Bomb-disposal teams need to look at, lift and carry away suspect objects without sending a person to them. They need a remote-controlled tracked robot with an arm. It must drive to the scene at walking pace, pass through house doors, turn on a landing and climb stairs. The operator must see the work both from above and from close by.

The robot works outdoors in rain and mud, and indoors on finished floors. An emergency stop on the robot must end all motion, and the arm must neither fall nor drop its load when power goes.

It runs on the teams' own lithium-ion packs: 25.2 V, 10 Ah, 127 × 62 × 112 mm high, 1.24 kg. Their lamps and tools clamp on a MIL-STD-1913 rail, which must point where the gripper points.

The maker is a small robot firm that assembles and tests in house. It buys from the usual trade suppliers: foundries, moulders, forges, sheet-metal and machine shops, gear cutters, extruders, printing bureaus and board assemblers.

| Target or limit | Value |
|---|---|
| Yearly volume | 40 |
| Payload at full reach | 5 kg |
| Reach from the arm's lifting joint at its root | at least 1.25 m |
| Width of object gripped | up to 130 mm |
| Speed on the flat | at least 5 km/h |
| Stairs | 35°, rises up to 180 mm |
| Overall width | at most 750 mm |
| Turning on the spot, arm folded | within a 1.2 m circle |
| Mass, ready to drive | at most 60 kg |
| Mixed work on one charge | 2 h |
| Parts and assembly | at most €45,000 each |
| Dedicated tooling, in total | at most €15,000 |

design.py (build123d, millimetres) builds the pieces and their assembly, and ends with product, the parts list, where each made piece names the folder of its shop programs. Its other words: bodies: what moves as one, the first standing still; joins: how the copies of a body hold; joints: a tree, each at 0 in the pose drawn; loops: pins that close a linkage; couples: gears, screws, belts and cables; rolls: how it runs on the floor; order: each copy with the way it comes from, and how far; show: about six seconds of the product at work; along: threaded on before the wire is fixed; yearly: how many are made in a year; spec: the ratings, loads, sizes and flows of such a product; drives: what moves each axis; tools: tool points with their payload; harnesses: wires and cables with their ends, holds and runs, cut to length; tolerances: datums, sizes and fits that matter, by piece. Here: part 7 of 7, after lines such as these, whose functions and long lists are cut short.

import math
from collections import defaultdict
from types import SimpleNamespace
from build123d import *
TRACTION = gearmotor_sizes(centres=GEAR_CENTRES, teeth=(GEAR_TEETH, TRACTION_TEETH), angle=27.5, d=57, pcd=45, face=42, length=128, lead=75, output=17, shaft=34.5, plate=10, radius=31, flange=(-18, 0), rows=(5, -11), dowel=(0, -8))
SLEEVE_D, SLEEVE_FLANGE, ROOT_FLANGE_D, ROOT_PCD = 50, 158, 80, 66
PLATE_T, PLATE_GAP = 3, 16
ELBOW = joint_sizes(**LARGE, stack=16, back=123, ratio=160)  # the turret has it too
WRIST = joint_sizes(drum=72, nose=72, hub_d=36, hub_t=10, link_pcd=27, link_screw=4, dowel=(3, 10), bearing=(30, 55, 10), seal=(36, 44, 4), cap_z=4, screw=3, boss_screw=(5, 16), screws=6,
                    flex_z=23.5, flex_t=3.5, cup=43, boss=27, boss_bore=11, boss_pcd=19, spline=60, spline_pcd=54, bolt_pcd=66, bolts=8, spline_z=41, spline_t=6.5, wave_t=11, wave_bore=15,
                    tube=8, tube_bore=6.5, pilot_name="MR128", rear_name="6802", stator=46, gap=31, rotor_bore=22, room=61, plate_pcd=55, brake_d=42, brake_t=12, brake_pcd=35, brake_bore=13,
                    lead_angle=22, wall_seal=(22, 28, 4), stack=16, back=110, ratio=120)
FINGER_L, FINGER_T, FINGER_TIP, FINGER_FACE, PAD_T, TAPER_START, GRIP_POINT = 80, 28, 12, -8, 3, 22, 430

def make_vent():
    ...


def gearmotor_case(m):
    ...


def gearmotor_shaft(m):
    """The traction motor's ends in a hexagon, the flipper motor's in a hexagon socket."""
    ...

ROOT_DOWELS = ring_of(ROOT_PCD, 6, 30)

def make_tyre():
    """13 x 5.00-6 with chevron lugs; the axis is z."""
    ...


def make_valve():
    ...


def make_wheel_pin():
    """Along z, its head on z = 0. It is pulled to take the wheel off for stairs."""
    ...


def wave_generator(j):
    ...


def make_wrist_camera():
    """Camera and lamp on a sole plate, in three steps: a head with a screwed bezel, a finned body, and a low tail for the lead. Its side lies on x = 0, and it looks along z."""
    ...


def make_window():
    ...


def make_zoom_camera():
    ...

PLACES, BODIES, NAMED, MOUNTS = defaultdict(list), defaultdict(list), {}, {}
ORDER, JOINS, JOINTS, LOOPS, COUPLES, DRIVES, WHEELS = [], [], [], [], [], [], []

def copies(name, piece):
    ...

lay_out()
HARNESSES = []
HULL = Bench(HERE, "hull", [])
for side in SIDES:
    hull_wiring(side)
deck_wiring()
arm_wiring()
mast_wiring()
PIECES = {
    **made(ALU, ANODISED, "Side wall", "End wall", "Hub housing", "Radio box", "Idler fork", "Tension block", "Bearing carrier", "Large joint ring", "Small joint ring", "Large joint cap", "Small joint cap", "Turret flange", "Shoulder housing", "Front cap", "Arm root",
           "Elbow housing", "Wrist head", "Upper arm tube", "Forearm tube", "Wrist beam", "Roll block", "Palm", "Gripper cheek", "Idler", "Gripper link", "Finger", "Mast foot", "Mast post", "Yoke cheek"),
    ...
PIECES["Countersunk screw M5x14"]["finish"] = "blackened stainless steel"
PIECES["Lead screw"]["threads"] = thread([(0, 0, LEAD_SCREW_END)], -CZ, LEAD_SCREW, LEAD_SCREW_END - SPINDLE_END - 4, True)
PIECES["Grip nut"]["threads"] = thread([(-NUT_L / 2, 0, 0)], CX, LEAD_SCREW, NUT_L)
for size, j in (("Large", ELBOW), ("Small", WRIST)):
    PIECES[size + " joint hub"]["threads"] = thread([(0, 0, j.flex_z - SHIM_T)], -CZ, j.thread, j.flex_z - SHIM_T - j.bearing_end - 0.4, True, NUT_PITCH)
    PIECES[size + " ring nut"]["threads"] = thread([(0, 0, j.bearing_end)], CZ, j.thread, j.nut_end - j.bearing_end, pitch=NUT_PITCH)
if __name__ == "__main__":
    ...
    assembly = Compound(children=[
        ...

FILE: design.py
        *copies("Traction gearmotor", gearmotor_case(TRACTION)),  # Traction gearmotor
        *copies("Traction gearmotor shaft", gearmotor_shaft(TRACTION)),  # Traction gearmotor shaft
        *copies("Tyre", make_tyre()),  # Tyre
        *copies("Tyre valve", make_valve()),  # Tyre valve
        *copies("Vent", make_vent()),  # Vent
        *copies("Wave generator 17", wave_generator(WRIST)),  # Wave generator 17
        *copies("Wave generator 25", wave_generator(ELBOW)),  # Wave generator 25
        *copies("Wheel pin", make_wheel_pin()),  # Wheel pin
        *copies("Window", make_window()),  # Window
        *copies("Wrist camera", make_wrist_camera()),  # Wrist camera
        *copies("Zoom camera", make_zoom_camera()),  # Zoom camera
    ])

product = {
    "name": "Tracked bomb-disposal robot with arm",
    "yearly": 40,
    "pieces": PIECES,
    "bodies": dict(BODIES),
    "joins": JOINS,  # walls, floor, boxes and covers without a cut gasket are also bedded on liquid gasket
    "joints": JOINTS,
    "loops": LOOPS,
    "couples": COUPLES,
    "drives": DRIVES,
    "tools": [{"on": "Palm-1", "at": NAMED["roll unit"].point(0, 0, GRIP_POINT), "payload_kg": 5}],
    "rolls": {"along": [1, 0, 0], "wheels": WHEELS},
    "order": ORDER,
    "harnesses": HARNESSES,
    "tolerances": {name: {"features": [{"at": [x, y, z], "position": 0.03} for x, y in ROOT_DOWELS]} for name, z in (("Flipper plate", PLATE_T / 2), ("Flipper sleeve", SLEEVE_FLANGE + 3))},
    "show": [
        {"move": {"roll": 300, "front left flipper": 35, "rear right flipper": 35, "pan": 40}, "seconds": 1.5},
        {"move": {"turret": 30, "shoulder": 95, "elbow": 30, "wrist": 20, "grip": -4000, "tilt": -25}, "seconds": 2},
        {"move": {"wrist roll": 90, "grip": 0}, "seconds": 1},
        {"move": {"roll": 0, "front left flipper": 0, "rear right flipper": 0, "turret": 0, "shoulder": 0, "elbow": 0, "wrist": 0, "wrist roll": 0, "pan": 0, "tilt": 0}, "seconds": 2},
    ],
    "spec": {"grams": 60000, "volts": 25.2},
}
